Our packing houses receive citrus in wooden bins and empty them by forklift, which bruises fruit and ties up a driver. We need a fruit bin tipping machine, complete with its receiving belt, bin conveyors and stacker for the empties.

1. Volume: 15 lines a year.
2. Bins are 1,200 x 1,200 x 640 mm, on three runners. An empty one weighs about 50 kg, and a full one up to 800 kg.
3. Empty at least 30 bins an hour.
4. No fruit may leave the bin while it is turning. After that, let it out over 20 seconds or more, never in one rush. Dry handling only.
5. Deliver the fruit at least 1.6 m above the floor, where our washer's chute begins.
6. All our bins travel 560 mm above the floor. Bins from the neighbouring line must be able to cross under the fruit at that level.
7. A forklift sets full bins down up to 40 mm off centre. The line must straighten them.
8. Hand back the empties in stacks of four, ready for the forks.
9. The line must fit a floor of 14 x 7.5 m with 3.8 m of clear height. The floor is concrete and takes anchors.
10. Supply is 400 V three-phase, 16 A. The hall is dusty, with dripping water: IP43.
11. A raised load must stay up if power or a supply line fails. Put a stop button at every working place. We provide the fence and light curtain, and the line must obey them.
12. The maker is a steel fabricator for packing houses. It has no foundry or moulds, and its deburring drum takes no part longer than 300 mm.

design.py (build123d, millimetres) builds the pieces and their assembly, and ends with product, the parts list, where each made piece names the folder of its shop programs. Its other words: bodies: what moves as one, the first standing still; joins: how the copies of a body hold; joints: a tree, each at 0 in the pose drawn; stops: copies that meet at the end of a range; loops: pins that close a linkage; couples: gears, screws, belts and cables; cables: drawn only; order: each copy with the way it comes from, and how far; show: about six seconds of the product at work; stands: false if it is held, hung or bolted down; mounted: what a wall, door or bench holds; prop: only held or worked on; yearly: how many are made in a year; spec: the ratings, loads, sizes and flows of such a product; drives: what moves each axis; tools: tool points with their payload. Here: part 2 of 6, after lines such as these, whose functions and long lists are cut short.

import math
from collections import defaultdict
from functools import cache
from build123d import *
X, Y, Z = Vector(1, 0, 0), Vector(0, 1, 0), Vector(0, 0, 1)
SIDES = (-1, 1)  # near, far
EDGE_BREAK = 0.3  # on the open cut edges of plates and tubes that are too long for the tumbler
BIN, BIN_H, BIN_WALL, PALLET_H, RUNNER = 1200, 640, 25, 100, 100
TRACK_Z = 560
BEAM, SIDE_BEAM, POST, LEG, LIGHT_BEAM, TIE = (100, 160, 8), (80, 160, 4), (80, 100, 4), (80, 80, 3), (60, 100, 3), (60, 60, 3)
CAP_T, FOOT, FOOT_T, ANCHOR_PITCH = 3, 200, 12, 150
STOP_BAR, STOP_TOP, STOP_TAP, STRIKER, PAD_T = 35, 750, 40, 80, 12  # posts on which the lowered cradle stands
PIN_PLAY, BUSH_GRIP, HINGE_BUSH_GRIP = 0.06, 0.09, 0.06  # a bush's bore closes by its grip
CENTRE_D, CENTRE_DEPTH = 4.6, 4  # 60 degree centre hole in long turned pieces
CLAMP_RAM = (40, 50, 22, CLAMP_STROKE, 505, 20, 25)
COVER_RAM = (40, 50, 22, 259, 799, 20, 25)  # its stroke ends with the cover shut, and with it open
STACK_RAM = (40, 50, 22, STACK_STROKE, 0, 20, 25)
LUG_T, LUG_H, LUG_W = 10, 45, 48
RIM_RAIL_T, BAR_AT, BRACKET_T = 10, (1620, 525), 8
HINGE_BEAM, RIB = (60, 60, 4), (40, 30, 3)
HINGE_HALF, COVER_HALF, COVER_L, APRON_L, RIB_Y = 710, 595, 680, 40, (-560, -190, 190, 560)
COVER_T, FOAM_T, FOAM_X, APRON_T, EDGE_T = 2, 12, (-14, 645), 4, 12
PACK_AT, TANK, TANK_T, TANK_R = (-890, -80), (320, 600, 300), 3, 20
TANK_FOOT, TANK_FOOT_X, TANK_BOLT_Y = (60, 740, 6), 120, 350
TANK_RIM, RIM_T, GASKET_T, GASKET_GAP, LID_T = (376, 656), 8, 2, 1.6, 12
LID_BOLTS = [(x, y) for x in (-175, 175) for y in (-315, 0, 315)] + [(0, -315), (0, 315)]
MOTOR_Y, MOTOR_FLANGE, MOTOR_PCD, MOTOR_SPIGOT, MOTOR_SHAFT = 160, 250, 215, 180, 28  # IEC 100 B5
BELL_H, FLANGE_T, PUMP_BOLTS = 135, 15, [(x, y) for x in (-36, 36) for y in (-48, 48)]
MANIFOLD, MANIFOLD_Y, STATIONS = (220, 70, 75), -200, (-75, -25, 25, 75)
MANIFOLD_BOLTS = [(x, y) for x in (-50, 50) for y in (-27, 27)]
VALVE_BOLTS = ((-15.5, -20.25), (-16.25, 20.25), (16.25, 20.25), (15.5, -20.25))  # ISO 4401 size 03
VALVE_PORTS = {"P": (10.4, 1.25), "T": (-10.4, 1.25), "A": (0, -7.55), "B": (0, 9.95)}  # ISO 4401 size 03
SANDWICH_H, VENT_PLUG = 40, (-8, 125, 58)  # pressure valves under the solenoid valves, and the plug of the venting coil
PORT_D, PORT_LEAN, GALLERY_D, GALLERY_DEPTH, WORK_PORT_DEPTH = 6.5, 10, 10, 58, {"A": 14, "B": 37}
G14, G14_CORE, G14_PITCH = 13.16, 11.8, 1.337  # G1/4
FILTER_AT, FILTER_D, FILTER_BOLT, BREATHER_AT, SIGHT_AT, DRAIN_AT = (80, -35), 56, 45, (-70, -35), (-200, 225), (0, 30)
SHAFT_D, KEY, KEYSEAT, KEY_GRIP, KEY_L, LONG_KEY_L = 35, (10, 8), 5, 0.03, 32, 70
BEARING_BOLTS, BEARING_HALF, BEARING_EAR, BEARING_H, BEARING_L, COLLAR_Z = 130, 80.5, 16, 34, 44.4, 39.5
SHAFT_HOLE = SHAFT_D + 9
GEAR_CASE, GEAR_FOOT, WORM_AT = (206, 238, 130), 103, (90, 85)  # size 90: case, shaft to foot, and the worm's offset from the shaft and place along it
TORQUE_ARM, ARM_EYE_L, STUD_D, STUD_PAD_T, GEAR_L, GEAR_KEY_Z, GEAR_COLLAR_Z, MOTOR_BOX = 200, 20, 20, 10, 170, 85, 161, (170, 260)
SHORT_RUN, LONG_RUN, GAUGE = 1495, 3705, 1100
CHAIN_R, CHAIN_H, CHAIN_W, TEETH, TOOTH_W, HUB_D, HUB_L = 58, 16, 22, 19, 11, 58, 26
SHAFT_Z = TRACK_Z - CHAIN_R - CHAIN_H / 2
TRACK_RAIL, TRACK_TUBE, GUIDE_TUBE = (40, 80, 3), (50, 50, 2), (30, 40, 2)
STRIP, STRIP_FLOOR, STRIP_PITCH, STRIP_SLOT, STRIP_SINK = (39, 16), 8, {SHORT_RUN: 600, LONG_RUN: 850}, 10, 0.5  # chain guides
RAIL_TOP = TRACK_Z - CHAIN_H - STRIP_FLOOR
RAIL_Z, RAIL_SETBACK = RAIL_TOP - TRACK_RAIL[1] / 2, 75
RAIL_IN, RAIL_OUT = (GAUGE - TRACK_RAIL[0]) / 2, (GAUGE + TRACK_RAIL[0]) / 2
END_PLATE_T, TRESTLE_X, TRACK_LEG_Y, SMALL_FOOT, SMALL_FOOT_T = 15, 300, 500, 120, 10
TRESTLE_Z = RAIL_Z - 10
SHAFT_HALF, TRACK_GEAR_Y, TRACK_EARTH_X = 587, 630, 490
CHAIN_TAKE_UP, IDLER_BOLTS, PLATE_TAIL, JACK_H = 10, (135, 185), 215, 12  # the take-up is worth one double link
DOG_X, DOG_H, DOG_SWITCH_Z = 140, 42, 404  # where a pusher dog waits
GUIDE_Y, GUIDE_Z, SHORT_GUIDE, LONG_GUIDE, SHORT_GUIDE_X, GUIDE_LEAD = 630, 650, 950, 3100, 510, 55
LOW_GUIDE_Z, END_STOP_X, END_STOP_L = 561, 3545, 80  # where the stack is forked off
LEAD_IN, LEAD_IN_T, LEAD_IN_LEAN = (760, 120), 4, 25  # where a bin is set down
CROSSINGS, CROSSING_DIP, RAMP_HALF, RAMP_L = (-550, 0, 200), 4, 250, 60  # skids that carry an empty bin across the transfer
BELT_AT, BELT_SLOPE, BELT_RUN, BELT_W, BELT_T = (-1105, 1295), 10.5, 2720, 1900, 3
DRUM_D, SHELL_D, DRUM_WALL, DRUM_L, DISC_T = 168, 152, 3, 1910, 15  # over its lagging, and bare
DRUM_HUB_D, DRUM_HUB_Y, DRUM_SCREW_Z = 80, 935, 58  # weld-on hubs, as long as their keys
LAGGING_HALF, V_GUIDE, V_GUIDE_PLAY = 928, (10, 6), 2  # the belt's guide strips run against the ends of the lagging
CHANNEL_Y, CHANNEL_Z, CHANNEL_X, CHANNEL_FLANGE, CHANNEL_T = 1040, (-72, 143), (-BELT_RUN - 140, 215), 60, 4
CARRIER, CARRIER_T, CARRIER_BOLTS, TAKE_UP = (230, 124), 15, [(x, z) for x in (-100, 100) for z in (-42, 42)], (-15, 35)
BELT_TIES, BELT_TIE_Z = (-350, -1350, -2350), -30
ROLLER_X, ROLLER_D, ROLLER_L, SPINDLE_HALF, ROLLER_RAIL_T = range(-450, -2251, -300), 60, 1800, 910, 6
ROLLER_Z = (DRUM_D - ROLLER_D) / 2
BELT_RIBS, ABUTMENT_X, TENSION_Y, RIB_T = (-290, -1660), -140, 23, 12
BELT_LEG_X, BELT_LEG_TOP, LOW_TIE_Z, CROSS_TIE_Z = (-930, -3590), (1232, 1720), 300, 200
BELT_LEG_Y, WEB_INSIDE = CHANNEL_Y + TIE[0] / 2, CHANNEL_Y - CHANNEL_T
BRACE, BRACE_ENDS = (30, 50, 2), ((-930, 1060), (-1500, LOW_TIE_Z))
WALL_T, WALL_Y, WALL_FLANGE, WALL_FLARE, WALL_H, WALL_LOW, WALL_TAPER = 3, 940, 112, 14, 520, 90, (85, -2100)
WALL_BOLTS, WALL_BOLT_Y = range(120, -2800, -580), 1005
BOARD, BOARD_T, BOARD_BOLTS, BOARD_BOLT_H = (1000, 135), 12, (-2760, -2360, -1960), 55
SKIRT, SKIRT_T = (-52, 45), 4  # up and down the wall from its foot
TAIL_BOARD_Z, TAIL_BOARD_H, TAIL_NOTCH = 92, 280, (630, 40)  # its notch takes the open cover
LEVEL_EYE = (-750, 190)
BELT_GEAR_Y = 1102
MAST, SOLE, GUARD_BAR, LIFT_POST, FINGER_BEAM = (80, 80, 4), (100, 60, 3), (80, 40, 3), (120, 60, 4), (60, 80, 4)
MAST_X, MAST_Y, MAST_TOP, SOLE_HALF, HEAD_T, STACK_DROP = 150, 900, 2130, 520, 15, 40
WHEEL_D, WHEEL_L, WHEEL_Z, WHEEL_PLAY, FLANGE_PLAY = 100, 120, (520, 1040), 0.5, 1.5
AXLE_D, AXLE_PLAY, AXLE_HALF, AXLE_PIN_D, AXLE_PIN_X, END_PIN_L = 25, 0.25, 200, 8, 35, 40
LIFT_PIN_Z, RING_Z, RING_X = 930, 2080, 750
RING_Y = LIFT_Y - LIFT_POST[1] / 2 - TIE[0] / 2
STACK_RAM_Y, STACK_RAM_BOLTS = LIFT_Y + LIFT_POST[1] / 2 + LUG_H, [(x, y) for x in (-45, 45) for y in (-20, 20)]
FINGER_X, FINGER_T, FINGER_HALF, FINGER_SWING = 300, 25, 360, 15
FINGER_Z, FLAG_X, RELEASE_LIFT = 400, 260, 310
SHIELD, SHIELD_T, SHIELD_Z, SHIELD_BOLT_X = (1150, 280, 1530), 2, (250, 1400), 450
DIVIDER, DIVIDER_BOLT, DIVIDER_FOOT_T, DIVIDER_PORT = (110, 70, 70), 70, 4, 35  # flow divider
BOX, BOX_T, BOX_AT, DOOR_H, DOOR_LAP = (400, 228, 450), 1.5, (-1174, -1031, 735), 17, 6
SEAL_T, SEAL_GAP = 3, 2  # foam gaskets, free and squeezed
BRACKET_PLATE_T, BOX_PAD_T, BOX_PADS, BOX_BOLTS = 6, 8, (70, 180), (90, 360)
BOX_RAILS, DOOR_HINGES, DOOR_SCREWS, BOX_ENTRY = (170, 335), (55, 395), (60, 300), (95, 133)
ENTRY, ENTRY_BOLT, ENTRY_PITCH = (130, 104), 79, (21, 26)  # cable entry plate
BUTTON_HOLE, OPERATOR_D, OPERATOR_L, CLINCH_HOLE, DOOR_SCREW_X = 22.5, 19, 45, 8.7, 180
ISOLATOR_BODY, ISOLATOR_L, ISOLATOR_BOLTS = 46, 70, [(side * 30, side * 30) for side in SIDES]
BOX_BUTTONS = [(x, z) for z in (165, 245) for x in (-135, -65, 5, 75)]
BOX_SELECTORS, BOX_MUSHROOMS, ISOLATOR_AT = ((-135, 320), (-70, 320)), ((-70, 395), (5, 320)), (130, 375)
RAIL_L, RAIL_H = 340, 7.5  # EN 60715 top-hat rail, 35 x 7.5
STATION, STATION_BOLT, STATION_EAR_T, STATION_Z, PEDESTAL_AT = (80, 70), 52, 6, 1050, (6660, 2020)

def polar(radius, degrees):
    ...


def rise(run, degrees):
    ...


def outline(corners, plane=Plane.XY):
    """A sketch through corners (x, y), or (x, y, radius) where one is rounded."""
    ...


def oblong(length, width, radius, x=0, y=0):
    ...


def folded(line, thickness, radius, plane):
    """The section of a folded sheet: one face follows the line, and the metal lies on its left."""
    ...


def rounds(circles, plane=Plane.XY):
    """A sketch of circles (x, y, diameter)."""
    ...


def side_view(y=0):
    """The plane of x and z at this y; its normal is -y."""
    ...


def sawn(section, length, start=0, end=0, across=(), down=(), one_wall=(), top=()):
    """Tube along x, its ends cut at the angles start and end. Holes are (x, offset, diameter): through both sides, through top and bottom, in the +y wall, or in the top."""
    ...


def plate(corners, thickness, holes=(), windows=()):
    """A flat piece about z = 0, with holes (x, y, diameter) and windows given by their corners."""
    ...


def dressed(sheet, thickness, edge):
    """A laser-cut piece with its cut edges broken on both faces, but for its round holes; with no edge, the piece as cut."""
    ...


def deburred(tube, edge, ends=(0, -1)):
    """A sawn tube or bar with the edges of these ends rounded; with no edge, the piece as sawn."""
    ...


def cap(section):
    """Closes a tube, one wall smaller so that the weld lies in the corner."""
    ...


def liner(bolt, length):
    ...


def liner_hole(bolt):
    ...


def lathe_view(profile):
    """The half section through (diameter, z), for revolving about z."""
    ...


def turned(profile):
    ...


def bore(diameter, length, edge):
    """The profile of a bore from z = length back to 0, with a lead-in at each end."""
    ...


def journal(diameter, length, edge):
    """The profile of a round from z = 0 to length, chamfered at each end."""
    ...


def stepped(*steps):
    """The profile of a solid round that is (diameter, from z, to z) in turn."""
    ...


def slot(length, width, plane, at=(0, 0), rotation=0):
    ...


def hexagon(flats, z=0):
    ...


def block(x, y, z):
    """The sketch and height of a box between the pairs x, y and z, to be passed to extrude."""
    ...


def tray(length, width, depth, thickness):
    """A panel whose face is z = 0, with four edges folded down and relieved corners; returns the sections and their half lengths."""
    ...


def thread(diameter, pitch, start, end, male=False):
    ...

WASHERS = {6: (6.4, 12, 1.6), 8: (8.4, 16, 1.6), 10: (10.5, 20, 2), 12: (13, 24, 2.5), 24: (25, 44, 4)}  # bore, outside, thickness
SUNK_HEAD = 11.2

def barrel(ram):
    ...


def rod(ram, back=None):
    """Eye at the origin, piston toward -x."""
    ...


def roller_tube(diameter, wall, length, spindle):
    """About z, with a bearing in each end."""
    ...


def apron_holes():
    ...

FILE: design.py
@cache
def make_apron():
    return plate(oblong(RIB[0] + APRON_L - 2, 2 * COVER_HALF - 20, 8, x=APRON_L / 2 + 1), APRON_T, apron_holes())


@cache
def make_apron_bar(edge=EDGE_BREAK):
    return dressed(plate(oblong(30, 2 * COVER_HALF - 40, 5), APRON_T, apron_holes()), APRON_T, edge)


@cache
def make_cover_barrel():
    return barrel(COVER_RAM)


@cache
def make_cover_rod():
    return rod(COVER_RAM)


@cache
def make_bin():
    """Slatted walls on three runners; the fork openings face along y."""
    half, inside, opening = BIN / 2, BIN - 2 * BIN_WALL, (BIN - 3 * RUNNER) / 2
    with BuildPart() as crate:
        extrude(*block((-half, half), (-half, half), (0, BIN_H)))
        extrude(*block((-inside / 2, inside / 2), (-inside / 2, inside / 2), (PALLET_H + BIN_WALL, BIN_H)), mode=Mode.SUBTRACT)
        with Locations([(side * (RUNNER + opening) / 2, 0, 0) for side in SIDES]):
            with Locations((0, 0, 20)):
                Box(opening, BIN, PALLET_H - 20, align=(Align.CENTER, Align.CENTER, Align.MIN), mode=Mode.SUBTRACT)
            Box(opening, BIN - 2 * RUNNER, 40, mode=Mode.SUBTRACT)
        with Locations([(0, 0, z) for z in (255, 385, 515)]):
            Box(BIN, BIN - 300, 10, mode=Mode.SUBTRACT)
            Box(BIN - 300, BIN, 10, mode=Mode.SUBTRACT)
    return crate.part


# ---------------------------------------------------------------- Power pack

@cache
def make_tank_shell(edge=EDGE_BREAK):
    length, width, height = TANK
    with BuildPart() as shell:
        extrude(folded([(-width / 2, height), (-width / 2, 0), (width / 2, 0), (width / 2, height)], TANK_T, TANK_R, Plane.YZ), length / 2, both=True)
    return dressed(shell.part, TANK_T, edge)


def tank_end(hole):
    half, top = TANK[1] / 2 - TANK_T, TANK[2]
    return plate([(-half, TANK_T, TANK_R), (half, TANK_T, TANK_R), (half, top), (-half, top)], TANK_T, [hole])


@cache
def make_tank_front():
    return tank_end((*SIGHT_AT, 22))


@cache
def make_sight_boss():
    return plate(oblong(40, 40, 12), PAD_T, [(0, 0, 20)])


@cache
def make_tank_back():
    return tank_end((*DRAIN_AT, 22))


@cache
def make_tank_rim(edge=EDGE_BREAK):
    return dressed(plate(oblong(*TANK_RIM, 10), RIM_T, [(*at, 6) for at in LID_BOLTS], [oblong(TANK[0] - 20, TANK[1] - 20, 10)]), RIM_T, edge)


@cache
def make_tank_foot(edge=EDGE_BREAK):
    return dressed(plate(oblong(*TANK_FOOT[:2], 8), TANK_FOOT[2], [(0, side * TANK_BOLT_Y, 11) for side in SIDES]), TANK_FOOT[2], edge)


@cache
def make_tank_gasket():
    return plate(oblong(*TANK_RIM, 10), GASKET_T, [(*at, 7) for at in LID_BOLTS], [oblong(TANK[0] - 20, TANK[1] - 20, 10)])


def motor_bolts(y=0):
    return [(u, y + v) for u, v in (polar(MOTOR_PCD / 2, angle) for angle in range(45, 360, 90))]


def filter_bolts(x=0, y=0):
    return [(x, y + side * FILTER_BOLT) for side in SIDES]


def gallery_y(port):
    return VALVE_PORTS[port][1] + rise(GALLERY_DEPTH, PORT_LEAN if port == "P" else -PORT_LEAN)


@cache
def make_tank_lid(edge=EDGE_BREAK):
    holes = [(0, MOTOR_Y, 175), (*FILTER_AT, FILTER_D + 1), (*BREATHER_AT, 20), (0, MANIFOLD_Y + gallery_y("P"), 32)]
    holes += [(*at, 6.6) for at in LID_BOLTS] + [(*at, 12) for at in motor_bolts(MOTOR_Y)] + [(*at, 8) for at in filter_bolts(*FILTER_AT)]
    return dressed(plate(oblong(*TANK_RIM, 10), LID_T, holes + [(x, MANIFOLD_Y + y, 9) for x, y in MANIFOLD_BOLTS]), LID_T, edge)


def manifold_bores():
    """(mouth, way, drill, depth, thread or None): P and T run the length of the block, and each valve's A and B come out at the front."""
    length, width, height = MANIFOLD
    low, g14 = height - GALLERY_DEPTH, (G14, G14_PITCH, 12)
    ends = [(Vector(end * length / 2, gallery_y(port), low), -X * end) for port in "PT" for end in SIDES]
    bores = [(*end, G14_CORE, 15, g14) for end in ends] + [(*end, GALLERY_D, length / 2 + 3, None) for end in ends]
    bores.append((Vector(0, gallery_y("P"), 0), Z, G14_CORE, low, (G14, G14_PITCH, 10)))
    for station in STATIONS:
        for port, (x, y) in VALVE_PORTS.items():
            mouth = Vector(station + x, y, height)
            if port in WORK_PORT_DEPTH:
                front = Vector(station, -width / 2, height - WORK_PORT_DEPTH[port])
                bores += [(front, Y, G14_CORE, 15, g14), (front, Y, PORT_D + 1.5, y + width / 2 + 4, None), (mouth, -Z, PORT_D, WORK_PORT_DEPTH[port], None)]
            else:
                reach = Vector(0, gallery_y(port) - y, -GALLERY_DEPTH)
                bores.append((mouth, reach.normalized(), PORT_D, reach.length, None))
        bores += [(Vector(station + x, y, height), -Z, 4.2, 13, (5, 0.8, 10)) for x, y in VALVE_BOLTS]
    return bores + [(Vector(x, y, 0), Z, 6.8, 19, (8, 1.25, 15)) for x, y in MANIFOLD_BOLTS]


@cache
def make_manifold():
    length, width, height = MANIFOLD
    with BuildPart() as manifold:
        extrude(*block((-length / 2, length / 2), (-width / 2, width / 2), (0, height)))
        for mouth, way, drill, depth, tap in manifold_bores():
            start = [(0, -2), (tap[0], -2), (tap[0], tap[2]), (drill, tap[2])] if tap else [(0, -2), (drill, -2)]
            section = [(diameter / 2, z) for diameter, z in [*start, (drill, depth), (0, depth + 0.3 * drill)]]
            across = -Z if way.X else X
            revolve(outline(section, Plane(mouth, x_dir=across, z_dir=across.cross(way))), Axis(mouth, way), mode=Mode.SUBTRACT)
    return manifold.part


@cache
def make_solenoid_valve():
    with BuildPart() as valve:
        extrude(*block((-23, 23), (-36, 36), (0, 48)))
        extrude(rounds([(0, 25, 44)], Plane.XZ), 100, both=True)
        extrude(rounds([(0, 25, 24)], Plane.XZ), 108, both=True)
        extrude(*block((-10, 10), (-80, 80), (40, 72)))
        extrude(rounds([(*at, 5.4) for at in VALVE_BOLTS]), 60, mode=Mode.SUBTRACT)
        extrude(rounds([(*at, 9.4) for at in VALVE_BOLTS], Plane.XY.offset(22)), 60, mode=Mode.SUBTRACT)
        extrude(rounds([(*at, PORT_D) for at in VALVE_PORTS.values()]), 6, mode=Mode.SUBTRACT)
    return valve.part


@cache
def make_sandwich_valve(vented):
    """Its setting screw and lock nut look along -y."""
    middle, (x, y, top) = SANDWICH_H / 2, VENT_PLUG
    with BuildPart() as valve:
        extrude(*block((-23, 23), (-55, 75 if vented else 36), (0, SANDWICH_H)))
        for diameter, reach in ((24, 90), (10, 115)):
            extrude(rounds([(0, middle, diameter)], Plane.XZ), reach)
        if vented:
            extrude(rounds([(0, middle, 36)], Plane.XZ), y + 15, dir=Y)
            extrude(*block((x - 7, x + 23), (y - 13, y + 13), (middle, top)))
        extrude(rounds([(*at, 5.4) for at in VALVE_BOLTS] + [(*at, PORT_D) for at in VALVE_PORTS.values()]), SANDWICH_H, mode=Mode.SUBTRACT)
    return valve.part


@cache
def make_hose_nipple():
    with BuildPart() as nipple:
        revolve(lathe_view(stepped((G14, -9, 0), (15, 0, 24))), Axis.Z)
        extrude(hexagon(19), 8)
        Hole(3.5)
    return nipple.part


@cache
def make_port_plug():
    with BuildPart() as plug:
        revolve(lathe_view(stepped((G14, -9, 0), (18, 0, 4))), Axis.Z)
        extrude(hexagon(6, -2), 6, mode=Mode.SUBTRACT)
    return plug.part


@cache
def make_pressure_gauge():
    return turned(stepped((G14, -9, 0), (16, 0, 82), (50, 82, 108)))


@cache
def make_return_filter():
    with BuildPart() as housing:
        revolve(lathe_view(stepped((24, -260, -130), (FILTER_D, -130, 0), (68, 0, 45), (56, 45, 58))), Axis.Z)
        extrude(slot(2 * FILTER_BOLT + 22, 26, Plane.XY, rotation=90), 10)
        extrude(rounds([(0, 24, 22)], Plane.YZ), 50)  # inlet
        extrude(rounds([(*at, 9) for at in filter_bolts()]), 10, mode=Mode.SUBTRACT)
    return housing.part


@cache
def make_breather():
    return turned(stepped((20, -10, 0), (30, 0, 15), (48, 15, 45)))


@cache
def make_sight_glass():
    return turned(stepped((20, -10, 0), (28, 0, 6)))


@cache
def make_drain_socket():
    with BuildPart() as socket:
        revolve(lathe_view(stepped((21.8, -3, 0), (28, 0, 14))), Axis.Z)
        extrude(hexagon(19, 14), 7)
    return socket.part


@cache
def make_bell_housing():
    """Its flange lies on the lid at z = 0."""
    profile = [(30, -BELL_H), (140, -BELL_H), (172, 0), (MOTOR_FLANGE, 0), (MOTOR_FLANGE, FLANGE_T), (MOTOR_SPIGOT, FLANGE_T), (MOTOR_SPIGOT, 10), (162, 10), (132, 15 - BELL_H), (30, 15 - BELL_H)]
    with BuildPart() as bell:
        revolve(lathe_view(profile), Axis.Z)
        extrude(rounds([(*at, 14) for at in motor_bolts()]), FLANGE_T, mode=Mode.SUBTRACT)
        extrude(rounds([(*at, 6) for at in PUMP_BOLTS], Plane.XY.offset(-BELL_H)), 15, mode=Mode.SUBTRACT)
    return bell.part


def finned(diameter, plane):
    """The section of a motor's ribbed frame."""
    with BuildSketch(plane) as sketch:
        Circle(diameter / 2 - 12)
        with PolarLocations(diameter / 2 - 8, 16, 11.25):
            Rectangle(16, 5)
    return sketch.sketch


@cache
def make_pump_motor():
    with BuildPart() as motor:
        revolve(lathe_view(stepped((MOTOR_SPIGOT - 0.04, -4, 0), (MOTOR_FLANGE, 0, FLANGE_T), (150, FLANGE_T, 235), (190, 235, 315))), Axis.Z)
        extrude(finned(188, Plane.XY.offset(50)), 185)
        extrude(*block((70, 145), (-50, 50), (90, 190)))
        revolve(lathe_view(stepped((30.1, -4, 60), (95, 60, 200))), Axis.Z, mode=Mode.SUBTRACT)
        extrude(rounds([(*at, 14) for at in motor_bolts()]), FLANGE_T, mode=Mode.SUBTRACT)
    return motor.part


def keyed_end(diameter, z):
    """The key that stands on a motor's or pump's shaft, and its way in the coupling."""
    return block((0, diameter / 2 + 3), (-diameter / 7, diameter / 7), z)


@cache
def make_pump_rotor():
    with BuildPart() as rotor:
        revolve(lathe_view(stepped((MOTOR_SHAFT, -60, -5), (30, -5, 60.1), (94, 60.1, 199.9))), Axis.Z)
        extrude(*keyed_end(MOTOR_SHAFT, (-55, -10)))
    return rotor.part


PUMP_SHAFT_D, COUPLING_L = 14, 122


@cache
def make_pump_coupling():
    """Its top, z = 0, meets the shoulder of the motor's shaft."""
    with BuildPart() as coupling:
        revolve(lathe_view(stepped((45, -COUPLING_L, -85), (65, -85, 0))), Axis.Z)
        for diameter, z in ((MOTOR_SHAFT, (-56, 0)), (PUMP_SHAFT_D, (-COUPLING_L, 28 - COUPLING_L))):
            revolve(lathe_view(stepped((diameter, *z))), Axis.Z, mode=Mode.SUBTRACT)
            extrude(*keyed_end(diameter, z), mode=Mode.SUBTRACT)
    return coupling.part


@cache
def make_gear_pump():
    with BuildPart() as pump:
        extrude(outline(oblong(92, 116, 10)), -15)
        extrude(outline(oblong(72, 72, 14)), -85)
        extrude(rounds([(0, 0, 29.96)]), 4)
        extrude(rounds([(0, -50, 20)], Plane.XZ), 55)  # outlet
        revolve(lathe_view(stepped((34, -55, -25), (18.1, -25, 4))), Axis.Z, mode=Mode.SUBTRACT)
        revolve(lathe_view(stepped((20, -85, -70))), Axis.Z, mode=Mode.SUBTRACT)
        extrude(rounds([(*at, 6.6) for at in PUMP_BOLTS]), -15, mode=Mode.SUBTRACT)
    return pump.part


@cache
def make_pump_shaft():
    shoulder = BELL_H + FLANGE_T - 5 - COUPLING_L
    with BuildPart() as shaft:
        revolve(lathe_view(stepped((33.9, -54.9, -25.1), (18, -25.1, shoulder), (PUMP_SHAFT_D, shoulder, shoulder + 26))), Axis.Z)
        extrude(*keyed_end(PUMP_SHAFT_D, (shoulder + 3, shoulder + 23)))
    return shaft.part


@cache
def make_strainer():
    return turned(stepped((20, -12, 0), (30, 0, 10), (64, 10, 80)))


# ---------------------------------------------------------------- Bearings and gearmotors: z out along the shaft

COLLAR_D = 54


def set_screw_hole(z, way=X):
    """Sketch and depth of a radial M8."""
    return rounds([(0, 0, 8)], Plane((0, 0, z), z_dir=way)), 40


def set_screw_thread(z, outside, way=X):
    return [thread(8, 1.25, way * outside / 2 + Z * z, way * (SHAFT_D / 2 - 1) + Z * z)]


def keyed_bore():
    """Bore and keyway of a hub, the key toward +x."""
    with BuildSketch() as sketch:
        Circle(SHAFT_D / 2)
        Rectangle(SHAFT_D / 2 + KEY[1] - KEYSEAT + 0.3, KEY[0], align=(Align.MIN, Align.CENTER))
    return sketch.sketch


def keyseat(length, plane):
    """For a key of this length; the plane lies on the shaft's axis and faces the key."""
    return slot(length, KEY[0] - KEY_GRIP, plane.offset(SHAFT_D / 2 - KEYSEAT)), KEY[1]


@cache
def make_bearing_housing():
    half = BEARING_HALF
    with BuildPart() as housing:
        extrude(outline([(-half, -10, 9), (0, -50, 43), (half, -10, 9), (half, 10, 9), (0, 50, 43), (-half, 10, 9)]), BEARING_EAR)
        extrude(rounds([(0, 0, 86)]), BEARING_H)
        revolve(lathe_view(stepped((48.1, 0, 11), (62.1, 11, 27), (48.1, 27, BEARING_H))), Axis.Z, mode=Mode.SUBTRACT)
        extrude(rounds([(side * BEARING_BOLTS / 2, 0, 16) for side in SIDES]), BEARING_EAR, mode=Mode.SUBTRACT)
    return housing.part


@cache
def make_bearing_ring():
    with BuildPart() as ring:
        revolve(lathe_view(stepped((48, 1.5, 11.05), (62, 11.05, 26.95), (48, 26.95, BEARING_H + 0.5), (COLLAR_D, BEARING_H + 0.5, BEARING_L))), Axis.Z)
        Hole(SHAFT_D / 2)
        extrude(*set_screw_hole(COLLAR_Z), mode=Mode.SUBTRACT)
    return ring.part


def gearmotor(frame, length):
    """Worm box on its torque arm (z = 0 to 10), with a motor of this diameter toward +x."""
    (y, z), (long, high, wide) = WORM_AT, GEAR_CASE
    motor_axis, back = Plane((0, y, z), x_dir=Y, z_dir=X), z - wide / 2
    with BuildPart() as case:
        extrude(outline([(-66, -72, 55), (TORQUE_ARM + 25, -20, 18), (TORQUE_ARM + 25, 20, 18), (-66, 72, 55)]), 10)
        extrude(rounds([(TORQUE_ARM, 0, 2 * STUD_D)]), -ARM_EYE_L)
        extrude(rounds([(0, 0, 110)]), back)
        extrude(outline(oblong(long, high, 30, y=high / 2 - GEAR_FOOT), Plane.XY.offset(back)), wide)
        extrude(rounds([(0, 0, frame - 16)], motor_axis.offset(long / 2 - 30)), 70)
        extrude(finned(frame, motor_axis.offset(long / 2 + 40)), length - long / 2 - 130)
        extrude(rounds([(0, 0, frame)], motor_axis.offset(length - 90)), 90)
        extrude(*block(MOTOR_BOX, (y - 42, y + 42), (z + frame / 2 - 25, z + frame / 2 + 37)))
        revolve(lathe_view(stepped((50.1, 0, 65), (165, 65, 105), (50.1, 105, back + wide))), Axis.Z, mode=Mode.SUBTRACT)
        extrude(rounds([(TORQUE_ARM, 0, STUD_D + 0.1)]), ARM_EYE_L, both=True, mode=Mode.SUBTRACT)
    return case.part


@cache
def make_chain_gearmotor():
    return gearmotor(176, 460)  # IEC 90 with its brake


@cache
def make_belt_gearmotor():
    return gearmotor(156, 380)  # IEC 80


@cache
def make_drive_sleeve():
    """The hollow shaft with its worm wheel."""
    with BuildPart() as sleeve:
        revolve(lathe_view(stepped((50, 15, 65.05), (160, 65.05, 104.95), (50, 104.95, 152), (COLLAR_D, 152, GEAR_L))), Axis.Z)
        extrude(keyed_bore(), GEAR_L, mode=Mode.SUBTRACT)
        extrude(*set_screw_hole(GEAR_COLLAR_Z, Y), mode=Mode.SUBTRACT)
    return sleeve.part


def stud(length):
    return turned(stepped((STUD_D, 0, length)))


# ---------------------------------------------------------------- Bin conveyors

@cache
def make_track_stud():
    return stud(TRACK_GEAR_Y + 18 - RAIL_OUT - STUD_PAD_T)


@cache
def make_track_stud_pad():
    return plate(oblong(60, TRACK_RAIL[1] - 14, 6), STUD_PAD_T)


def strip_screws(centres):
    """From the rail's end, evenly about its middle."""
    middle, pitch = centres / 2 - RAIL_SETBACK, STRIP_PITCH[centres]
    each_way = int(middle // pitch)
    return [middle + k * pitch for k in range(-each_way, each_way + 1)]


def track_rail(centres):
    return sawn(TRACK_RAIL, centres - 2 * RAIL_SETBACK, top=[(x, 0, 5) for x in strip_screws(centres)])


@cache
def make_short_track_rail(edge=EDGE_BREAK):
    return deburred(track_rail(SHORT_RUN), edge)


@cache
def make_long_track_rail(edge=EDGE_BREAK):
    return deburred(track_rail(LONG_RUN), edge)


@cache
def make_wear_strip(centres):
    """The chain runs between its cheeks. The middle screw fixes it, and it grows along the slots of the others."""
    (width, height), groove, screws = STRIP, CHAIN_W / 2 + 0.5, strip_screws(centres)
    half = [(width / 2, 0), (width / 2, height), (groove, height), (groove, STRIP_FLOOR)]
    mouth, hole = SUNK_HEAD + 2 * STRIP_SINK, 5.5
    with BuildPart() as strip:
        extrude(outline(half + [(-y, z) for y, z in half[::-1]], Plane.YZ), centres - 2 * RAIL_SETBACK, dir=X)
        for x in screws:
            play = 0 if x == screws[len(screws) // 2] else STRIP_SLOT / 2
            with Locations([(x + end, 0, STRIP_FLOOR) for end in {-play, play}]):
                CounterSinkHole(hole / 2, mouth / 2, STRIP_FLOOR, 90)
            if play:
                sunk = [(hole / 2, 0), (hole / 2, STRIP_FLOOR - (mouth - hole) / 2), (mouth / 2, STRIP_FLOOR)]
                extrude(outline(sunk + [(-y, z) for y, z in sunk[::-1]], Plane.YZ.offset(x)), play, both=True, mode=Mode.SUBTRACT)
    return strip.part


@cache
def make_trestle_bar():
    return sawn(TRACK_TUBE, 2 * RAIL_IN)


@cache
def make_trestle_leg():
    return sawn(TRACK_TUBE, TRESTLE_Z - TRACK_TUBE[1] / 2 - SMALL_FOOT_T)


@cache
def make_small_foot():
    return plate(oblong(SMALL_FOOT, SMALL_FOOT, 10), SMALL_FOOT_T, [(side * 43, side * 43, 12) for side in SIDES])  # for M10 floor anchors


def bearing_holes():
    return [(0, 0, SHAFT_HOLE), *[(side * BEARING_BOLTS / 2, 0, 14) for side in SIDES]]


def shaft_plate(slots=()):
    with BuildPart() as piece:
        extrude(outline([(-88, -50, 25), (90, -50, 40), (PLATE_TAIL, -20, 8), (PLATE_TAIL, 42, 8), (-88, 42, 25)]), END_PLATE_T / 2, both=True)
        for opening in (rounds(bearing_holes()), *(slot(2 * CHAIN_TAKE_UP + 13, 13, Plane.XY, (x, RAIL_Z - SHAFT_Z)) for x in slots)):
            extrude(opening, END_PLATE_T, both=True, mode=Mode.SUBTRACT)
    return piece.part


@cache
def make_shaft_plate(edge=EDGE_BREAK):
    return dressed(shaft_plate(), END_PLATE_T, edge)


@cache
def make_idler_plate(edge=EDGE_BREAK):
    """Slides on its slots to take up the chain."""
    return dressed(shaft_plate(IDLER_BOLTS), END_PLATE_T, edge)


@cache
def make_idler_pad():
    first, last = IDLER_BOLTS
    return plate(oblong(last - first + 60, 60, 6, x=(first + last) / 2), END_PLATE_T, [(x, 0, 12) for x in IDLER_BOLTS])


@cache
def make_jack_block():
    """About its screw, which pushes the idler's plate along."""
    return plate([(-18, -JACK_H), (18, -JACK_H), (18, 15, 8), (-18, 15, 8)], END_PLATE_T, [(0, 0, 12)])


@cache
def make_crossing_skid(edge=EDGE_BREAK):
    """Lies under the chains' level, but for its ends, which lift the bin on to them."""
    half = [(RAIL_IN - 50, TRACK_Z - 44, 30), (RAIL_IN, RAIL_Z - 10), (RAIL_IN, TRACK_Z), (RAIL_IN - 5, TRACK_Z), (RAIL_IN - 30, TRACK_Z - CROSSING_DIP)]
    return dressed(plate(half + [(-x, *rest) for x, *rest in half[::-1]], BRACKET_T), BRACKET_T, edge)


@cache
def make_entry_ramp():
    tip = RAIL_OUT + RAMP_L
    return plate([(RAIL_OUT, RAIL_Z), (tip, TRACK_Z - 30), (tip, TRACK_Z - 15), (RAIL_OUT + 5, TRACK_Z), (RAIL_OUT, TRACK_Z)], BRACKET_T)


# Keyseats (middle, length), from the middle of the conveyor
SPROCKET_KEYS = [(side * (GAUGE / 2 + 13), KEY_L) for side in SIDES]
DRUM_KEYS = [(side * (DRUM_HUB_Y + LONG_KEY_L / 2), LONG_KEY_L) for side in SIDES]
DRIVE_KEYS, HEAD_KEYS = [*SPROCKET_KEYS, (TRACK_GEAR_Y + GEAR_KEY_Z, LONG_KEY_L)], [*DRUM_KEYS, (BELT_GEAR_Y + GEAR_KEY_Z, LONG_KEY_L)]


def bright_shaft(idle_end, drive_end, keys):
    """Bright bar h9 along x, as the bearing units take it, with its keyseats on top."""
    with BuildPart() as shaft:
        extrude(rounds([(0, 0, SHAFT_D)], Plane.YZ.offset(-idle_end)), idle_end + drive_end)
        for x, length in keys:
            extrude(*keyseat(length, Plane((x, 0, 0))), mode=Mode.SUBTRACT)
    return shaft.part


@cache
def make_idle_shaft(edge=EDGE_BREAK):
    return deburred(bright_shaft(SHAFT_HALF, SHAFT_HALF, SPROCKET_KEYS), edge)


@cache
def make_drive_shaft():
    return bright_shaft(SHAFT_HALF, TRACK_GEAR_Y + GEAR_L, DRIVE_KEYS)


TIP_R, SPROCKET_SCREW_Z = CHAIN_R + 6, 19


@cache
def make_sprocket():
    with BuildPart() as sprocket:
        with BuildSketch():
            Circle(TIP_R)
            with PolarLocations(CHAIN_R, TEETH):
                Polygon((-6, -2), (-3, -5.5), (7, -9), (7, 9), (-3, 5.5), (-6, 2), align=None, mode=Mode.SUBTRACT)
        extrude(amount=TOOTH_W / 2, both=True)
        extrude(rounds([(0, 0, HUB_D)]), TOOTH_W / 2 + HUB_L)
        extrude(keyed_bore(), 2 * HUB_L, both=True, mode=Mode.SUBTRACT)
        extrude(*set_screw_hole(SPROCKET_SCREW_Z, Y), mode=Mode.SUBTRACT)
    return sprocket.part


def loop_round(centres, radius):
    """The side view of a band round two shafts, the first at the origin and the second along x."""
    return slot(abs(centres) + 2 * radius, 2 * radius, Plane.XZ, (centres / 2, 0))


@cache
def make_chain(centres, dog=False):
    outside = CHAIN_R + CHAIN_H / 2
    with BuildPart() as loop:
        extrude(loop_round(centres, outside), CHAIN_W / 2, both=True)
        extrude(loop_round(centres, outside - CHAIN_H), CHAIN_W, both=True, mode=Mode.SUBTRACT)
        extrude(loop_round(centres, TIP_R), TOOTH_W / 2 + 0.3, both=True, mode=Mode.SUBTRACT)
        if dog:
            extrude(outline([(DOG_X + x, -outside - z) for x, z in ((-20, 0), (-10, DOG_H), (10, DOG_H), (20, 0))], Plane.XZ), CHAIN_W / 2, both=True)
    return loop.part


def guide_bracket(level):
    low, high, top = RAIL_Z - 30, RAIL_Z + 30, level - GUIDE_TUBE[0] / 2
    return plate([(RAIL_OUT, low), (GUIDE_Y + 15, low, 60), (GUIDE_Y + 15, top), (GUIDE_Y - 20, top), (GUIDE_Y - 20, high, 15), (RAIL_OUT, high)], BRACKET_T)


@cache
def make_guide_bracket():
    return guide_bracket(GUIDE_Z)


@cache
def make_low_guide_bracket():
    """Its guide stays under the bin's fork openings."""
    return guide_bracket(LOW_GUIDE_Z)


@cache
def make_lead_in(edge=EDGE_BREAK):
    """Leans outward from a guide's top, and centres a bin that is set down 50 aside; its foot is at y = 0."""
    half, height = LEAD_IN[0] / 2, LEAD_IN[1]
    return dressed(plate([(-half, 0), (half, 0), (half - 40, height, 30), (40 - half, height, 30)], LEAD_IN_T), LEAD_IN_T, edge)


@cache
def make_end_stop():
    """The stack's leading runner stands against x = 0, while the chains slip under it."""
    low, high = RAIL_Z - 30, TRACK_Z + PALLET_H
    return plate([(0, low, 5), (END_STOP_L, low, 5), (END_STOP_L, RAIL_TOP, 40), (35, high, 15), (0, high, 10)], PAD_T)


@cache
def make_short_guide(edge=EDGE_BREAK):
    return deburred(sawn(GUIDE_TUBE, SHORT_GUIDE, start=-GUIDE_LEAD, end=GUIDE_LEAD), edge)


@cache
def make_long_guide(edge=EDGE_BREAK):
    return deburred(sawn(GUIDE_TUBE, LONG_GUIDE, start=-GUIDE_LEAD, end=GUIDE_LEAD), edge)


# ---------------------------------------------------------------- Belt conveyor

def belt_frame(side):
    """The far channel, or its mirror image; the drums slide into slots from its ends."""
    (low, high), (head, tail), inner = CHANNEL_Z, CHANNEL_X, CHANNEL_Y - CHANNEL_FLANGE
    web, gap = side_view(CHANNEL_Y), SHAFT_HOLE
    with BuildPart() as channel:
        extrude(folded([(inner, low), (CHANNEL_Y, low), (CHANNEL_Y, high), (inner, high)], CHANNEL_T, CHANNEL_T, Plane.YZ.offset(head)), tail - head, dir=X)
        for end, reach in ((tail, tail - TAKE_UP[0]), (head, -BELT_RUN - head)):
            extrude(slot(2 * reach + gap, gap, web, (end, 0)), CHANNEL_T, mode=Mode.SUBTRACT)
        for x, z in CARRIER_BOLTS:
            extrude(slot(TAKE_UP[1] - TAKE_UP[0] + 11, 11, web, (x + sum(TAKE_UP) / 2, z)), CHANNEL_T, mode=Mode.SUBTRACT)
        extrude(rounds([(x - BELT_RUN, z, 11) for x, z in CARRIER_BOLTS], web), CHANNEL_T, mode=Mode.SUBTRACT)
        extrude(rounds([(x, WALL_BOLT_Y, 9) for x in WALL_BOLTS], Plane.XY.offset(high)), -CHANNEL_T, mode=Mode.SUBTRACT)
        if side < 0:
            mirror(about=Plane.XZ, mode=Mode.REPLACE)
    return channel.part


@cache
def make_near_belt_frame(edge=EDGE_BREAK):
    return dressed(belt_frame(-1), CHANNEL_T, edge)


@cache
def make_far_belt_frame(edge=EDGE_BREAK):
    return dressed(belt_frame(1), CHANNEL_T, edge)


@cache
def make_belt_tie():
    return sawn(TRACK_TUBE, 2 * WEB_INSIDE)


@cache
def make_tail_board(edge=EDGE_BREAK):
    """Stops fruit that rolls back, under the open cover and on each side of it."""
    (notch, sill), wall_foot = TAIL_NOTCH, CHANNEL_Z[1] - TAIL_BOARD_Z
    wing = WALL_Y - 10
    half = [(WEB_INSIDE, 0), (WEB_INSIDE, sill), (wing, sill, 5), (wing, wall_foot + 10), (wing + rise(TAIL_BOARD_H - wall_foot - 10, WALL_FLARE), TAIL_BOARD_H, 15), (notch, TAIL_BOARD_H, 15), (notch, sill, 10)]
    return dressed(plate(half + [(-x, *rest) for x, *rest in half[::-1]], CHANNEL_T), CHANNEL_T, edge)


def frame_rib(holes=()):
    low, high = CHANNEL_Z[0] + 10, CHANNEL_Z[1] - 10
    return plate([(0, low), (2 * TENSION_Y, low, 10), (2 * TENSION_Y, high, 10), (0, high)], RIB_T, holes)


@cache
def make_frame_rib():
    return frame_rib()


@cache
def make_tension_rib():
    return frame_rib([(TENSION_Y, 0, 12)])

@cache
def make_bearing_carrier():
    return plate(oblong(*CARRIER, 8), CARRIER_T, bearing_holes() + [(*at, 10) for at in CARRIER_BOLTS])


@cache
def make_belt_stud():
    return stud(BELT_GEAR_Y + 18 - CHANNEL_Y - STUD_PAD_T)


@cache
def make_belt_stud_pad():
    low, high = 4 - STUD_D, CHANNEL_Z[1] - 10
    return plate(oblong(60, high - low, 6, y=(low + high) / 2), STUD_PAD_T)


@cache
def make_tail_leg():
    return sawn(TIE, BELT_LEG_TOP[0] - SMALL_FOOT_T, across=[(BRACE_ENDS[0][1] - SMALL_FOOT_T, 0, liner_hole(10))])


@cache
def make_head_leg():
    return sawn(TIE, BELT_LEG_TOP[1] - SMALL_FOOT_T)


@cache
def make_tie_cap():
    return cap(TIE)


@cache
def make_low_tie():
    start = BELT_LEG_X[1] + TIE[0] / 2
    return sawn(TIE, BELT_LEG_X[0] - BELT_LEG_X[1] - TIE[0], across=[(BRACE_ENDS[1][0] - start, 0, liner_hole(10))])


@cache
def make_cross_tie():
    return sawn(TRACK_TUBE, 2 * CHANNEL_Y)


BRACE_END = 25


@cache
def make_leg_brace(edge=EDGE_BREAK):
    centres = math.dist(*BRACE_ENDS)
    return deburred(sawn(BRACE, centres + 2 * BRACE_END, across=[(BRACE_END + x, 0, liner_hole(10)) for x in (0, centres)]), edge)


@cache
def make_brace_liner():
    return liner(10, BRACE[0])


def drum_tube(outside, inside, half):
    with BuildPart() as tube:
        extrude(rounds([(0, 0, outside)], Plane.YZ), half, both=True)
        extrude(rounds([(0, 0, inside)], Plane.YZ), half, both=True, mode=Mode.SUBTRACT)
    return tube.part


@cache
def make_drum_shell():
    return drum_tube(SHELL_D, SHELL_D - 2 * DRUM_WALL, DRUM_L / 2)


@cache
def make_drum_lagging():
    return drum_tube(DRUM_D, SHELL_D + 0.1, LAGGING_HALF)


@cache
def make_drum_disc():
    """Caps the shell, one wall smaller so that the weld lies in the corner."""
    with BuildPart() as disc:
        Cylinder((SHELL_D - DRUM_WALL) / 2, DISC_T)
        Hole((DRUM_HUB_D + 0.3) / 2)
    return disc.part


@cache
def make_drum_hub():
    """Takes the disc's weld, so that the shaft has none."""
    with BuildPart() as hub:
        revolve(lathe_view([(0, 0), *journal(DRUM_HUB_D, LONG_KEY_L, 1), (0, LONG_KEY_L)]), Axis.Z)
        extrude(keyed_bore(), LONG_KEY_L, mode=Mode.SUBTRACT)
        extrude(*set_screw_hole(DRUM_SCREW_Z, Y), mode=Mode.SUBTRACT)
    return hub.part


@cache
def make_tail_shaft(edge=EDGE_BREAK):
    return deburred(bright_shaft(BELT_GEAR_Y, BELT_GEAR_Y, []), edge)


@cache
def make_head_shaft():
    return bright_shaft(BELT_GEAR_Y, BELT_GEAR_Y + GEAR_L, HEAD_KEYS)


@cache
def make_roller_shell():
    return roller_tube(ROLLER_D, 1.5, ROLLER_L, 15)


@cache
def make_roller_rail(edge=EDGE_BREAK):
    ends, low, high = (BELT_TIES[-1] - 25, BELT_TIES[0] + 25), BELT_TIE_Z + TRACK_TUBE[1] / 2, ROLLER_Z + 18
    return dressed(plate([(ends[0], low), (ends[1], low), (ends[1], high, 20), (ends[0], high, 20)], ROLLER_RAIL_T, [(x, ROLLER_Z, 11) for x in ROLLER_X]), ROLLER_RAIL_T, edge)


@cache
def make_roller_spindle():
    half = [(15, ROLLER_L / 2 + 0.1), (20, ROLLER_L / 2 + 0.1), (20, SPINDLE_HALF), (10, SPINDLE_HALF), (10, SPINDLE_HALF - 20), (0, SPINDLE_HALF - 20)]
    return turned([(diameter, -z) for diameter, z in half[::-1]] + half)


@cache
def make_belt():
    inner = LAGGING_HALF + V_GUIDE_PLAY
    with BuildPart() as belt:
        extrude(loop_round(-BELT_RUN, DRUM_D / 2 + BELT_T), BELT_W / 2, both=True)
        extrude(loop_round(-BELT_RUN, DRUM_D / 2 - V_GUIDE[1]), BELT_W, both=True, mode=Mode.SUBTRACT)
        running = loop_round(-BELT_RUN, DRUM_D / 2)
        extrude(running, inner, both=True, mode=Mode.SUBTRACT)
        for side in SIDES:
            extrude(running.moved(Pos(0, side * (inner + V_GUIDE[0]), 0)), BELT_W, dir=Y * side, mode=Mode.SUBTRACT)
    return belt.part


def wall_plane(side=1):
    """The inner face of a hopper wall: x along the belt and y up the wall."""
    lean, height = polar(1, 90 - WALL_FLARE)
    return Plane((0, side * WALL_Y, CHANNEL_Z[1]), x_dir=X, z_dir=X.cross(Vector(0, side * lean, height)))


def hopper_wall(side):
    """Tall where the fruit lands, tapering toward the head;"""
    (head, tail), foot = CHANNEL_X, CHANNEL_Z[1]
    lean, height = polar(WALL_H + 10, 90 - WALL_FLARE)
    above = [(tail - 15, 30), (WALL_TAPER[0], WALL_H), (WALL_TAPER[1], WALL_LOW), (head - 1, WALL_LOW), (head - 1, 2 * WALL_H), (tail, 2 * WALL_H), (tail, 30)]
    holes = [(x, BOARD_BOLT_H, 6.6) for x in BOARD_BOLTS] + [(*LEVEL_EYE, 18.5)] * (side > 0)
    with BuildPart() as wall:
        extrude(folded([(WALL_Y + lean, foot + height), (WALL_Y, foot), (WALL_Y + WALL_FLANGE, foot)], WALL_T, WALL_T, Plane.YZ.offset(head)), tail - 15 - head, dir=X)
        extrude(outline(above, wall_plane()), 2 * WALL_T, both=True, mode=Mode.SUBTRACT)
        extrude(rounds(holes, wall_plane()), 2 * WALL_T, both=True, mode=Mode.SUBTRACT)
        extrude(rounds([(x, WALL_BOLT_Y, 9) for x in WALL_BOLTS], Plane.XY.offset(foot)), WALL_T, mode=Mode.SUBTRACT)
        if side < 0:
            mirror(about=Plane.XZ, mode=Mode.REPLACE)
    return wall.part


@cache
def make_near_hopper_wall(edge=EDGE_BREAK):
    return dressed(hopper_wall(-1), WALL_T, edge)


@cache
def make_far_hopper_wall(edge=EDGE_BREAK):
    return dressed(hopper_wall(1), WALL_T, edge)


@cache
def make_hopper_skirt():
    """Closes the gap between wall and belt, as far back as the tail board."""
    low, high = SKIRT
    return plate(oblong(BELT_RUN - CHANNEL_T, high - low, 5, -(BELT_RUN + CHANNEL_T) / 2, (low + high) / 2), SKIRT_T)


@cache
def make_side_board():
    return plate(oblong(*BOARD, 5, CHANNEL_X[0] + BOARD[0] / 2, BOARD[1] / 2 + 15), BOARD_T, [(x, BOARD_BOLT_H, 6.6) for x in BOARD_BOLTS])


# ---------------------------------------------------------------- Stacker

@cache
def make_stacker_sole(edge=EDGE_BREAK):
    return deburred(sawn(SOLE, 2 * SOLE_HALF), edge)


@cache
def make_mast():
    return sawn(MAST, MAST_TOP - FOOT_T - SOLE[1])


@cache
def make_mast_head(edge=EDGE_BREAK):
    return dressed(plate(oblong(2 * MAST_X + MAST[0] + 20, 110, 8, y=MAST_Y - STACK_RAM_Y), HEAD_T, [(0, 0, 50), *[(*at, 10) for at in STACK_RAM_BOLTS]]), HEAD_T, edge)


@cache
def make_guard_bar(edge=EDGE_BREAK):
    return deburred(sawn(GUARD_BAR, 2 * SOLE_HALF), edge)


@cache
def make_guard_pad():
    return plate(oblong(40, 28, 5), PAD_T, [(0, 0, 6)])


@cache
def make_flow_divider():
    """Its inlet and one outlet look along +y, and the other outlet up."""
    length, width, height = DIVIDER
    with BuildPart() as divider:
        extrude(outline(oblong(2 * DIVIDER_BOLT + 24, 30, 5)), DIVIDER_FOOT_T)
        extrude(outline(oblong(length, width, 8)), height)
        extrude(rounds([(side * DIVIDER_PORT, height / 2, 19) for side in SIDES], Plane.XZ), width / 2 + 15, dir=Y)
        extrude(rounds([(-DIVIDER_PORT, 0, 19)]), height + 15)
        extrude(rounds([(side * DIVIDER_BOLT, 0, 6.6) for side in SIDES]), DIVIDER_FOOT_T, mode=Mode.SUBTRACT)
    return divider.part


@cache
def make_stacker_guard(edge=EDGE_BREAK):
    """Its face looks along +y, with the inside at y = 0."""
    width, depth, height = SHIELD
    line = [(width / 2, -depth), (width / 2, SHIELD_T), (-width / 2, SHIELD_T), (-width / 2, -depth)]
    with BuildPart() as guard:
        extrude(folded(line, SHIELD_T, SHIELD_T, Plane.XY.offset(20)), height, dir=Z)
        extrude(rounds([(side * SHIELD_BOLT_X, z, 7) for side in SIDES for z in SHIELD_Z], Plane.XZ), 2 * SHIELD_T, both=True, mode=Mode.SUBTRACT)
    return dressed(guard.part, SHIELD_T, edge)


LIFT_FOOT = FINGER_Z - FINGER_BEAM[1] / 2


@cache
def make_lift_post(edge=EDGE_BREAK):
    return deburred(sawn(LIFT_POST, RING_Z + TIE[1] / 2 - LIFT_FOOT, across=[(z - LIFT_FOOT, 0, AXLE_D) for z in WHEEL_Z], down=[(z - LIFT_FOOT, AXLE_PIN_X, AXLE_PIN_D) for z in WHEEL_Z]), edge)


@cache
def make_finger_beam(edge=EDGE_BREAK):
    return deburred(sawn(FINGER_BEAM, 2 * FINGER_HALF), edge)


@cache
def make_ring_side():
    """Ends at the lift post: the ring is open on the side where the stack leaves."""
    return sawn(TIE, RING_X + LIFT_POST[0] / 2, start=-45)


@cache
def make_ring_end():
    return sawn(TIE, 2 * RING_Y, start=-45, end=45)


AXLE_WASHER_X = LIFT_POST[0] / 2 + WHEEL_L + 2 * WHEEL_PLAY
END_PIN_X = AXLE_WASHER_X + WASHERS[24][2] + AXLE_PIN_D / 2
AXLE_PINS = (-END_PIN_X, AXLE_PIN_X, END_PIN_X)


@cache
def make_roller_axle():
    """With its pins driven out it is drawn from the post, and both rollers come away from the masts."""
    running, shoulder = AXLE_D - AXLE_PLAY, LIFT_POST[0] / 2 + WHEEL_PLAY
    half = [(AXLE_D - PIN_PLAY, shoulder - 1), (running, shoulder), (running, AXLE_HALF - 1), (running - 2, AXLE_HALF), (CENTRE_D, AXLE_HALF), (0, AXLE_HALF - CENTRE_DEPTH)]
    with BuildPart() as axle:
        revolve(lathe_view([(diameter, -z) for diameter, z in half[::-1]] + half), Axis.Z)
        extrude(rounds([(0, z, AXLE_PIN_D) for z in AXLE_PINS], Plane.XZ), AXLE_D, both=True, mode=Mode.SUBTRACT)
    return axle.part


@cache
def make_spring_pin(length):
    half, inside = length / 2, AXLE_PIN_D - 3
    return turned([(AXLE_PIN_D, -half), (AXLE_PIN_D, half), (inside, half), (inside, -half)])


@cache
def make_mast_roller():
    """Its flange runs between the lift post and the mast."""
    flange, flange_d = MAST_X - MAST[0] / 2 - LIFT_POST[0] / 2 - WHEEL_PLAY - FLANGE_PLAY, WHEEL_D + 34
    return turned([(flange_d - 2, 0), (flange_d, 1), (flange_d, flange), (WHEEL_D, flange), (WHEEL_D, WHEEL_L - 1), (WHEEL_D - 2, WHEEL_L), *bore(AXLE_D, WHEEL_L, 1)[:2], (AXLE_D, 5), (AXLE_D + 10, 0)])


@cache
def make_latch_finger(edge=EDGE_BREAK):
    """x outward from its pin. A bin's wall pushes the nose aside; it falls back into the fork opening, and its tail bears under the beam."""
    nose, under = TRACK_Z + PALLET_H - FINGER_Z, -FINGER_BEAM[1] / 2
    back = Vector(LUG_H, 15).rotate(Axis.Z, FINGER_SWING)  # meets the beam when the nose is clear
    corners = [(-125, nose), (-125, nose - 15), (-62, nose - 75, 20), (-62, 0, 60), (-40, -65, 15), (78, -65, 8), (78, under), (28, under, 8), (back.X, back.Y), (-5, 70, 60), (-35, nose, 10)]
    return dressed(plate(corners, FINGER_T, [(0, 0, CLAMP_RAM[5] + 0.2)]), FINGER_T, edge)


@cache
def make_switch_flag():
    return plate([(0, -20), (70, -20, 5), (70, 20, 5), (0, 20)], LUG_T)


STACK_GLAND = 40


@cache
def make_stack_barrel():
    """Stands on its flange, with the rod hanging out below."""
    size, outside, rod_d, stroke, *_ = STACK_RAM
    top = STACK_GLAND + stroke + 24
    with BuildPart() as piece:
        extrude(outline(oblong(116, 66, 8)), FLANGE_T)
        extrude(rounds([(0, 0, outside)]), top + 25)
        extrude(*block((-20, 20), (0, 57), (STACK_GLAND, STACK_GLAND + 80)))
        extrude(rounds([(0, 35, 10)], Plane.XY.offset(STACK_GLAND)), stroke + 12)
        extrude(*block((-12, 12), (0, 45), (top - 24, top)))
        revolve(lathe_view(stepped((rod_d + 0.1, 0, STACK_GLAND), (size, STACK_GLAND, top))), Axis.Z, mode=Mode.SUBTRACT)
        extrude(rounds([(*at, 11) for at in STACK_RAM_BOLTS]), FLANGE_T, mode=Mode.SUBTRACT)
    return piece.part


@cache
def make_stack_rod():
    return rod(STACK_RAM, LIFT_PIN_Z - MAST_TOP - HEAD_T - STACK_GLAND - STACK_DROP - 24)


# ---------------------------------------------------------------- Button box: x across, y back from its front edge, z up

@cache
def make_box_shell(edge=EDGE_BREAK):
    width, depth, height = BOX
    with BuildPart() as shell:
        extrude(folded([(width / 2, 0), (width / 2, depth), (-width / 2, depth), (-width / 2, 0)], BOX_T, BOX_T, Plane.XY), height, dir=Z)
    return dressed(shell.part, BOX_T, edge)


@cache
def make_box_pad():
    """Takes the fixing screws outside the shell, so that no hole passes the seal."""
    low, high = BOX_BOLTS
    return plate(oblong(24, high - low + 30, 5, y=(low + high) / 2), BOX_PAD_T, [(0, z, 6) for z in BOX_BOLTS])


def entry_cutout(x, y):
    """Holes and window for a cable entry plate."""
    return [(x + side * ENTRY_BOLT, y, 6.6) for side in SIDES], [oblong(*ENTRY, 4, x, y)]


def isolator_cutout(x, y):
    return [(x + u, y + v, 4.5) for u, v in ISOLATOR_BOLTS], [oblong(ISOLATOR_BODY + 1, ISOLATOR_BODY + 1, 3, x, y)]


def box_end(holes=(), windows=()):
    half, depth = BOX[0] / 2 - BOX_T, BOX[1] - BOX_T
    return plate([(-half, 0), (half, 0), (half, depth, BOX_T), (-half, depth, BOX_T)], BOX_T, holes, windows)


@cache
def make_box_roof(edge=EDGE_BREAK):
    return dressed(box_end(), BOX_T, edge)


@cache
def make_box_floor(edge=EDGE_BREAK):
    return dressed(box_end(*entry_cutout(*BOX_ENTRY)), BOX_T, edge)


def panel(length, width, depth, thickness, holes, windows=()):
    with BuildPart() as piece:
        for section, half in tray(length, width, depth, thickness):
            extrude(section, half, both=True)
        for opening in (rounds(holes), *map(outline, windows)):
            extrude(opening, thickness, dir=-Z, mode=Mode.SUBTRACT)
    return piece.part


@cache
def make_box_door(edge=EDGE_BREAK):
    middle, (x, z) = BOX[2] / 2, ISOLATOR_AT
    holes = [(u, v - middle, BUTTON_HOLE) for u, v in (*BOX_BUTTONS, *BOX_SELECTORS, *BOX_MUSHROOMS)]
    holes += [(DOOR_SCREW_X, v - middle, 6.6) for v in DOOR_SCREWS]
    bolts, windows = isolator_cutout(x, z - middle)
    return dressed(panel(BOX[0] + 2 * DOOR_LAP, BOX[2] + 2 * DOOR_LAP, DOOR_H, BOX_T, holes + bolts, windows), BOX_T, edge)


@cache
def make_door_gasket():
    """Closed-cell; the shell's edge sinks a third of the way into it."""
    width, _, height = BOX
    return plate(oblong(width + DOOR_LAP, height + DOOR_LAP, 3), SEAL_T, windows=[oblong(width - 12, height - 12, 3)])


@cache
def make_door_catch():
    """Welded inside the shell's side; a screw draws the door on to its nose, which sets the gasket's squeeze."""
    wall, nose = BOX[0] / 2 - BOX_T - DOOR_SCREW_X, -SEAL_GAP
    with BuildPart() as catch:
        extrude(outline([(-12, nose), (12, nose), (12, 3), (wall, 3), (wall, 14), (-12, 14)]), 6, both=True)
        extrude(rounds([(0, 0, 6)], Plane.XZ), DOOR_H, both=True, mode=Mode.SUBTRACT)
    return catch.part


@cache
def make_box_bracket(edge=EDGE_BREAK):
    front = -BELT_LEG_Y - 15 - BOX_AT[1]
    return dressed(plate([(front, 60, 8), (BOX[1] - 20, 60, 8), (BOX[1] - 20, 390, 8), (front, 390, 8)], BRACKET_PLATE_T, [(y, z, 7) for y in BOX_PADS for z in BOX_BOLTS]), BRACKET_PLATE_T, edge)


DOOR_PIN = (-15, 13)  # from the shell's front left corner


@cache
def make_hinge_knuckle():
    with BuildPart() as knuckle:
        extrude(outline([(0, 18), (0, 44), (-6, 44), (-22, 21, 6), (-22, 6, 6), (-8, 6, 6), (-8, 18)]), -30, dir=Z)
        extrude(rounds([(*DOOR_PIN, 7)]), 22)
    return knuckle.part


@cache
def make_hinge_leaf():
    with BuildPart() as leaf:
        extrude(outline([(-DOOR_LAP, 0), (-DOOR_LAP, 13), (-8, 13), (-8, 20, 6), (-22, 20, 6), (-22, 0, 6)]), 30, dir=Z)
        extrude(rounds([(*DOOR_PIN, 7.1)]), 24, mode=Mode.SUBTRACT)
    return leaf.part


def entry_holes():
    return [((column - 2.5) * ENTRY_PITCH[0], (row - 1.5) * ENTRY_PITCH[1]) for row in range(4) for column in range(6)]


@cache
def make_cable_entry():
    return plate(oblong(2 * ENTRY_BOLT + 24, ENTRY[1] + 20, 8), 8, [(*at, 15) for at in entry_holes()] + entry_cutout(0, 0)[0])


# ---------------------------------------------------------------- Operators: z out of the panel, for 22.5 holes

def operator(*head):
    """One-piece type: the contacts are in the barrel, with their terminals at its back."""
    return lathe_view(stepped((OPERATOR_D, -OPERATOR_L, -16), (22, -16, 0), *head))


@cache
def make_push_button():
    with BuildPart() as button:
        revolve(operator((30, 0, 10), (22, 10, 13)), Axis.Z)
    return button.part


@cache
def make_selector():
    with BuildPart() as selector:
        revolve(operator((30, 0, 12)), Axis.Z)
        extrude(slot(36, 8, Plane.XY.offset(12), rotation=90), 16)
    return selector.part


@cache
def make_stop_button():
    with BuildPart() as button:
        revolve(operator((30, 0, 10), (20, 10, 20), (42, 20, 32)), Axis.Z)
        fillet(button.edges().sort_by(Axis.Z)[-1], 8)
    return button.part


@cache
def make_stop_station():
    """Its base is z = 0, and its cable gland looks along -y."""
    side, height = STATION
    with BuildPart() as station:
        extrude(outline(oblong(2 * STATION_BOLT + 18, 24, 6)), STATION_EAR_T)
        extrude(outline(oblong(side, side, 8)), height)
        extrude(rounds([(0, height / 2, 20)], Plane.XZ), side / 2 + 20)
        extrude(rounds([(0, height / 2, 5.5)], Plane.XZ), side, mode=Mode.SUBTRACT)
        revolve(lathe_view(stepped((40, height - OPERATOR_L - 10, height - 8), (22, height - 8, height))), Axis.Z, mode=Mode.SUBTRACT)
        extrude(rounds([(end * STATION_BOLT, 0, 6.6) for end in SIDES]), STATION_EAR_T, mode=Mode.SUBTRACT)
    return station.part


@cache
def make_station_plate():
    return plate(oblong(2 * STATION_BOLT + 24, STATION[0] - 10, 8), BRACKET_T, [(side * STATION_BOLT, 0, 6) for side in SIDES])


@cache
def make_pedestal():
    return sawn(TRACK_TUBE, STATION_Z - SMALL_FOOT_T)


@cache
def make_ring_nut():
    with BuildPart() as nut:
        extrude(hexagon(27), 8)
        Hole(11)
    return nut.part


@cache
def make_isolator():
    with BuildPart() as isolator:
        extrude(outline(oblong(75, 75, 6)), 6)
        extrude(outline(oblong(ISOLATOR_BODY, ISOLATOR_BODY, 3)), -ISOLATOR_L)
        extrude(rounds([(*at, 4.5) for at in ISOLATOR_BOLTS]), 6, mode=Mode.SUBTRACT)
        extrude(outline(oblong(8, 8, 0.5), Plane.XY.offset(6)), 8)
    return isolator.part


@cache
def make_isolator_knob():
    with BuildPart() as knob:
        extrude(rounds([(0, 0, 44)]), 10)
        extrude(slot(52, 14, Plane.XY.offset(10), rotation=90), 18)
        extrude(outline(oblong(7.94, 7.94, 0.5)), 9, mode=Mode.SUBTRACT)
    return knob.part


# ---------------------------------------------------------------- Rail-mounted gear: x along the rail, z out of the wall

@cache
def make_mounting_rail():
    line = [(-17.5, RAIL_H - 1), (-13.5, RAIL_H - 1), (-13.5, 0), (13.5, 0), (13.5, RAIL_H - 1), (17.5, RAIL_H - 1)]
    with BuildPart() as rail:
        extrude(folded(line, 1, 0.5, Plane.YZ), RAIL_L / 2, both=True)
    return rail.part


# Width along the rail, height, depth
GEAR = {"Main breaker": (72, 85, 70), "Power supply": (62, 125, 120), "Safety relay": (22.5, 100, 115), "Controller": (215, 100, 80), "Inverter": (72, 145, 135), "Motor starter": (45, 165, 100), "Pump starter": (45, 165, 100), "Roller starter": (45, 165, 100), "Terminal strip": (150, 55, 42)}


@cache
def make_rail_gear(kind):
    """A housing that hooks over the rail, with a step for its terminals at top and bottom."""
    width, height, depth = GEAR[kind]
    half = [(17.6, RAIL_H), (17.6, RAIL_H - 1), (17, RAIL_H - 1), (17.6, 4), (19, 4), (19, RAIL_H), (height / 2, RAIL_H), (height / 2, 0.7 * depth), (0.3 * height, 0.7 * depth), (0.3 * height, depth)]
    with BuildPart() as housing:
        extrude(outline(half + [(-y, z) for y, z in half[::-1]], Plane.YZ), width / 2, both=True)
    return housing.part
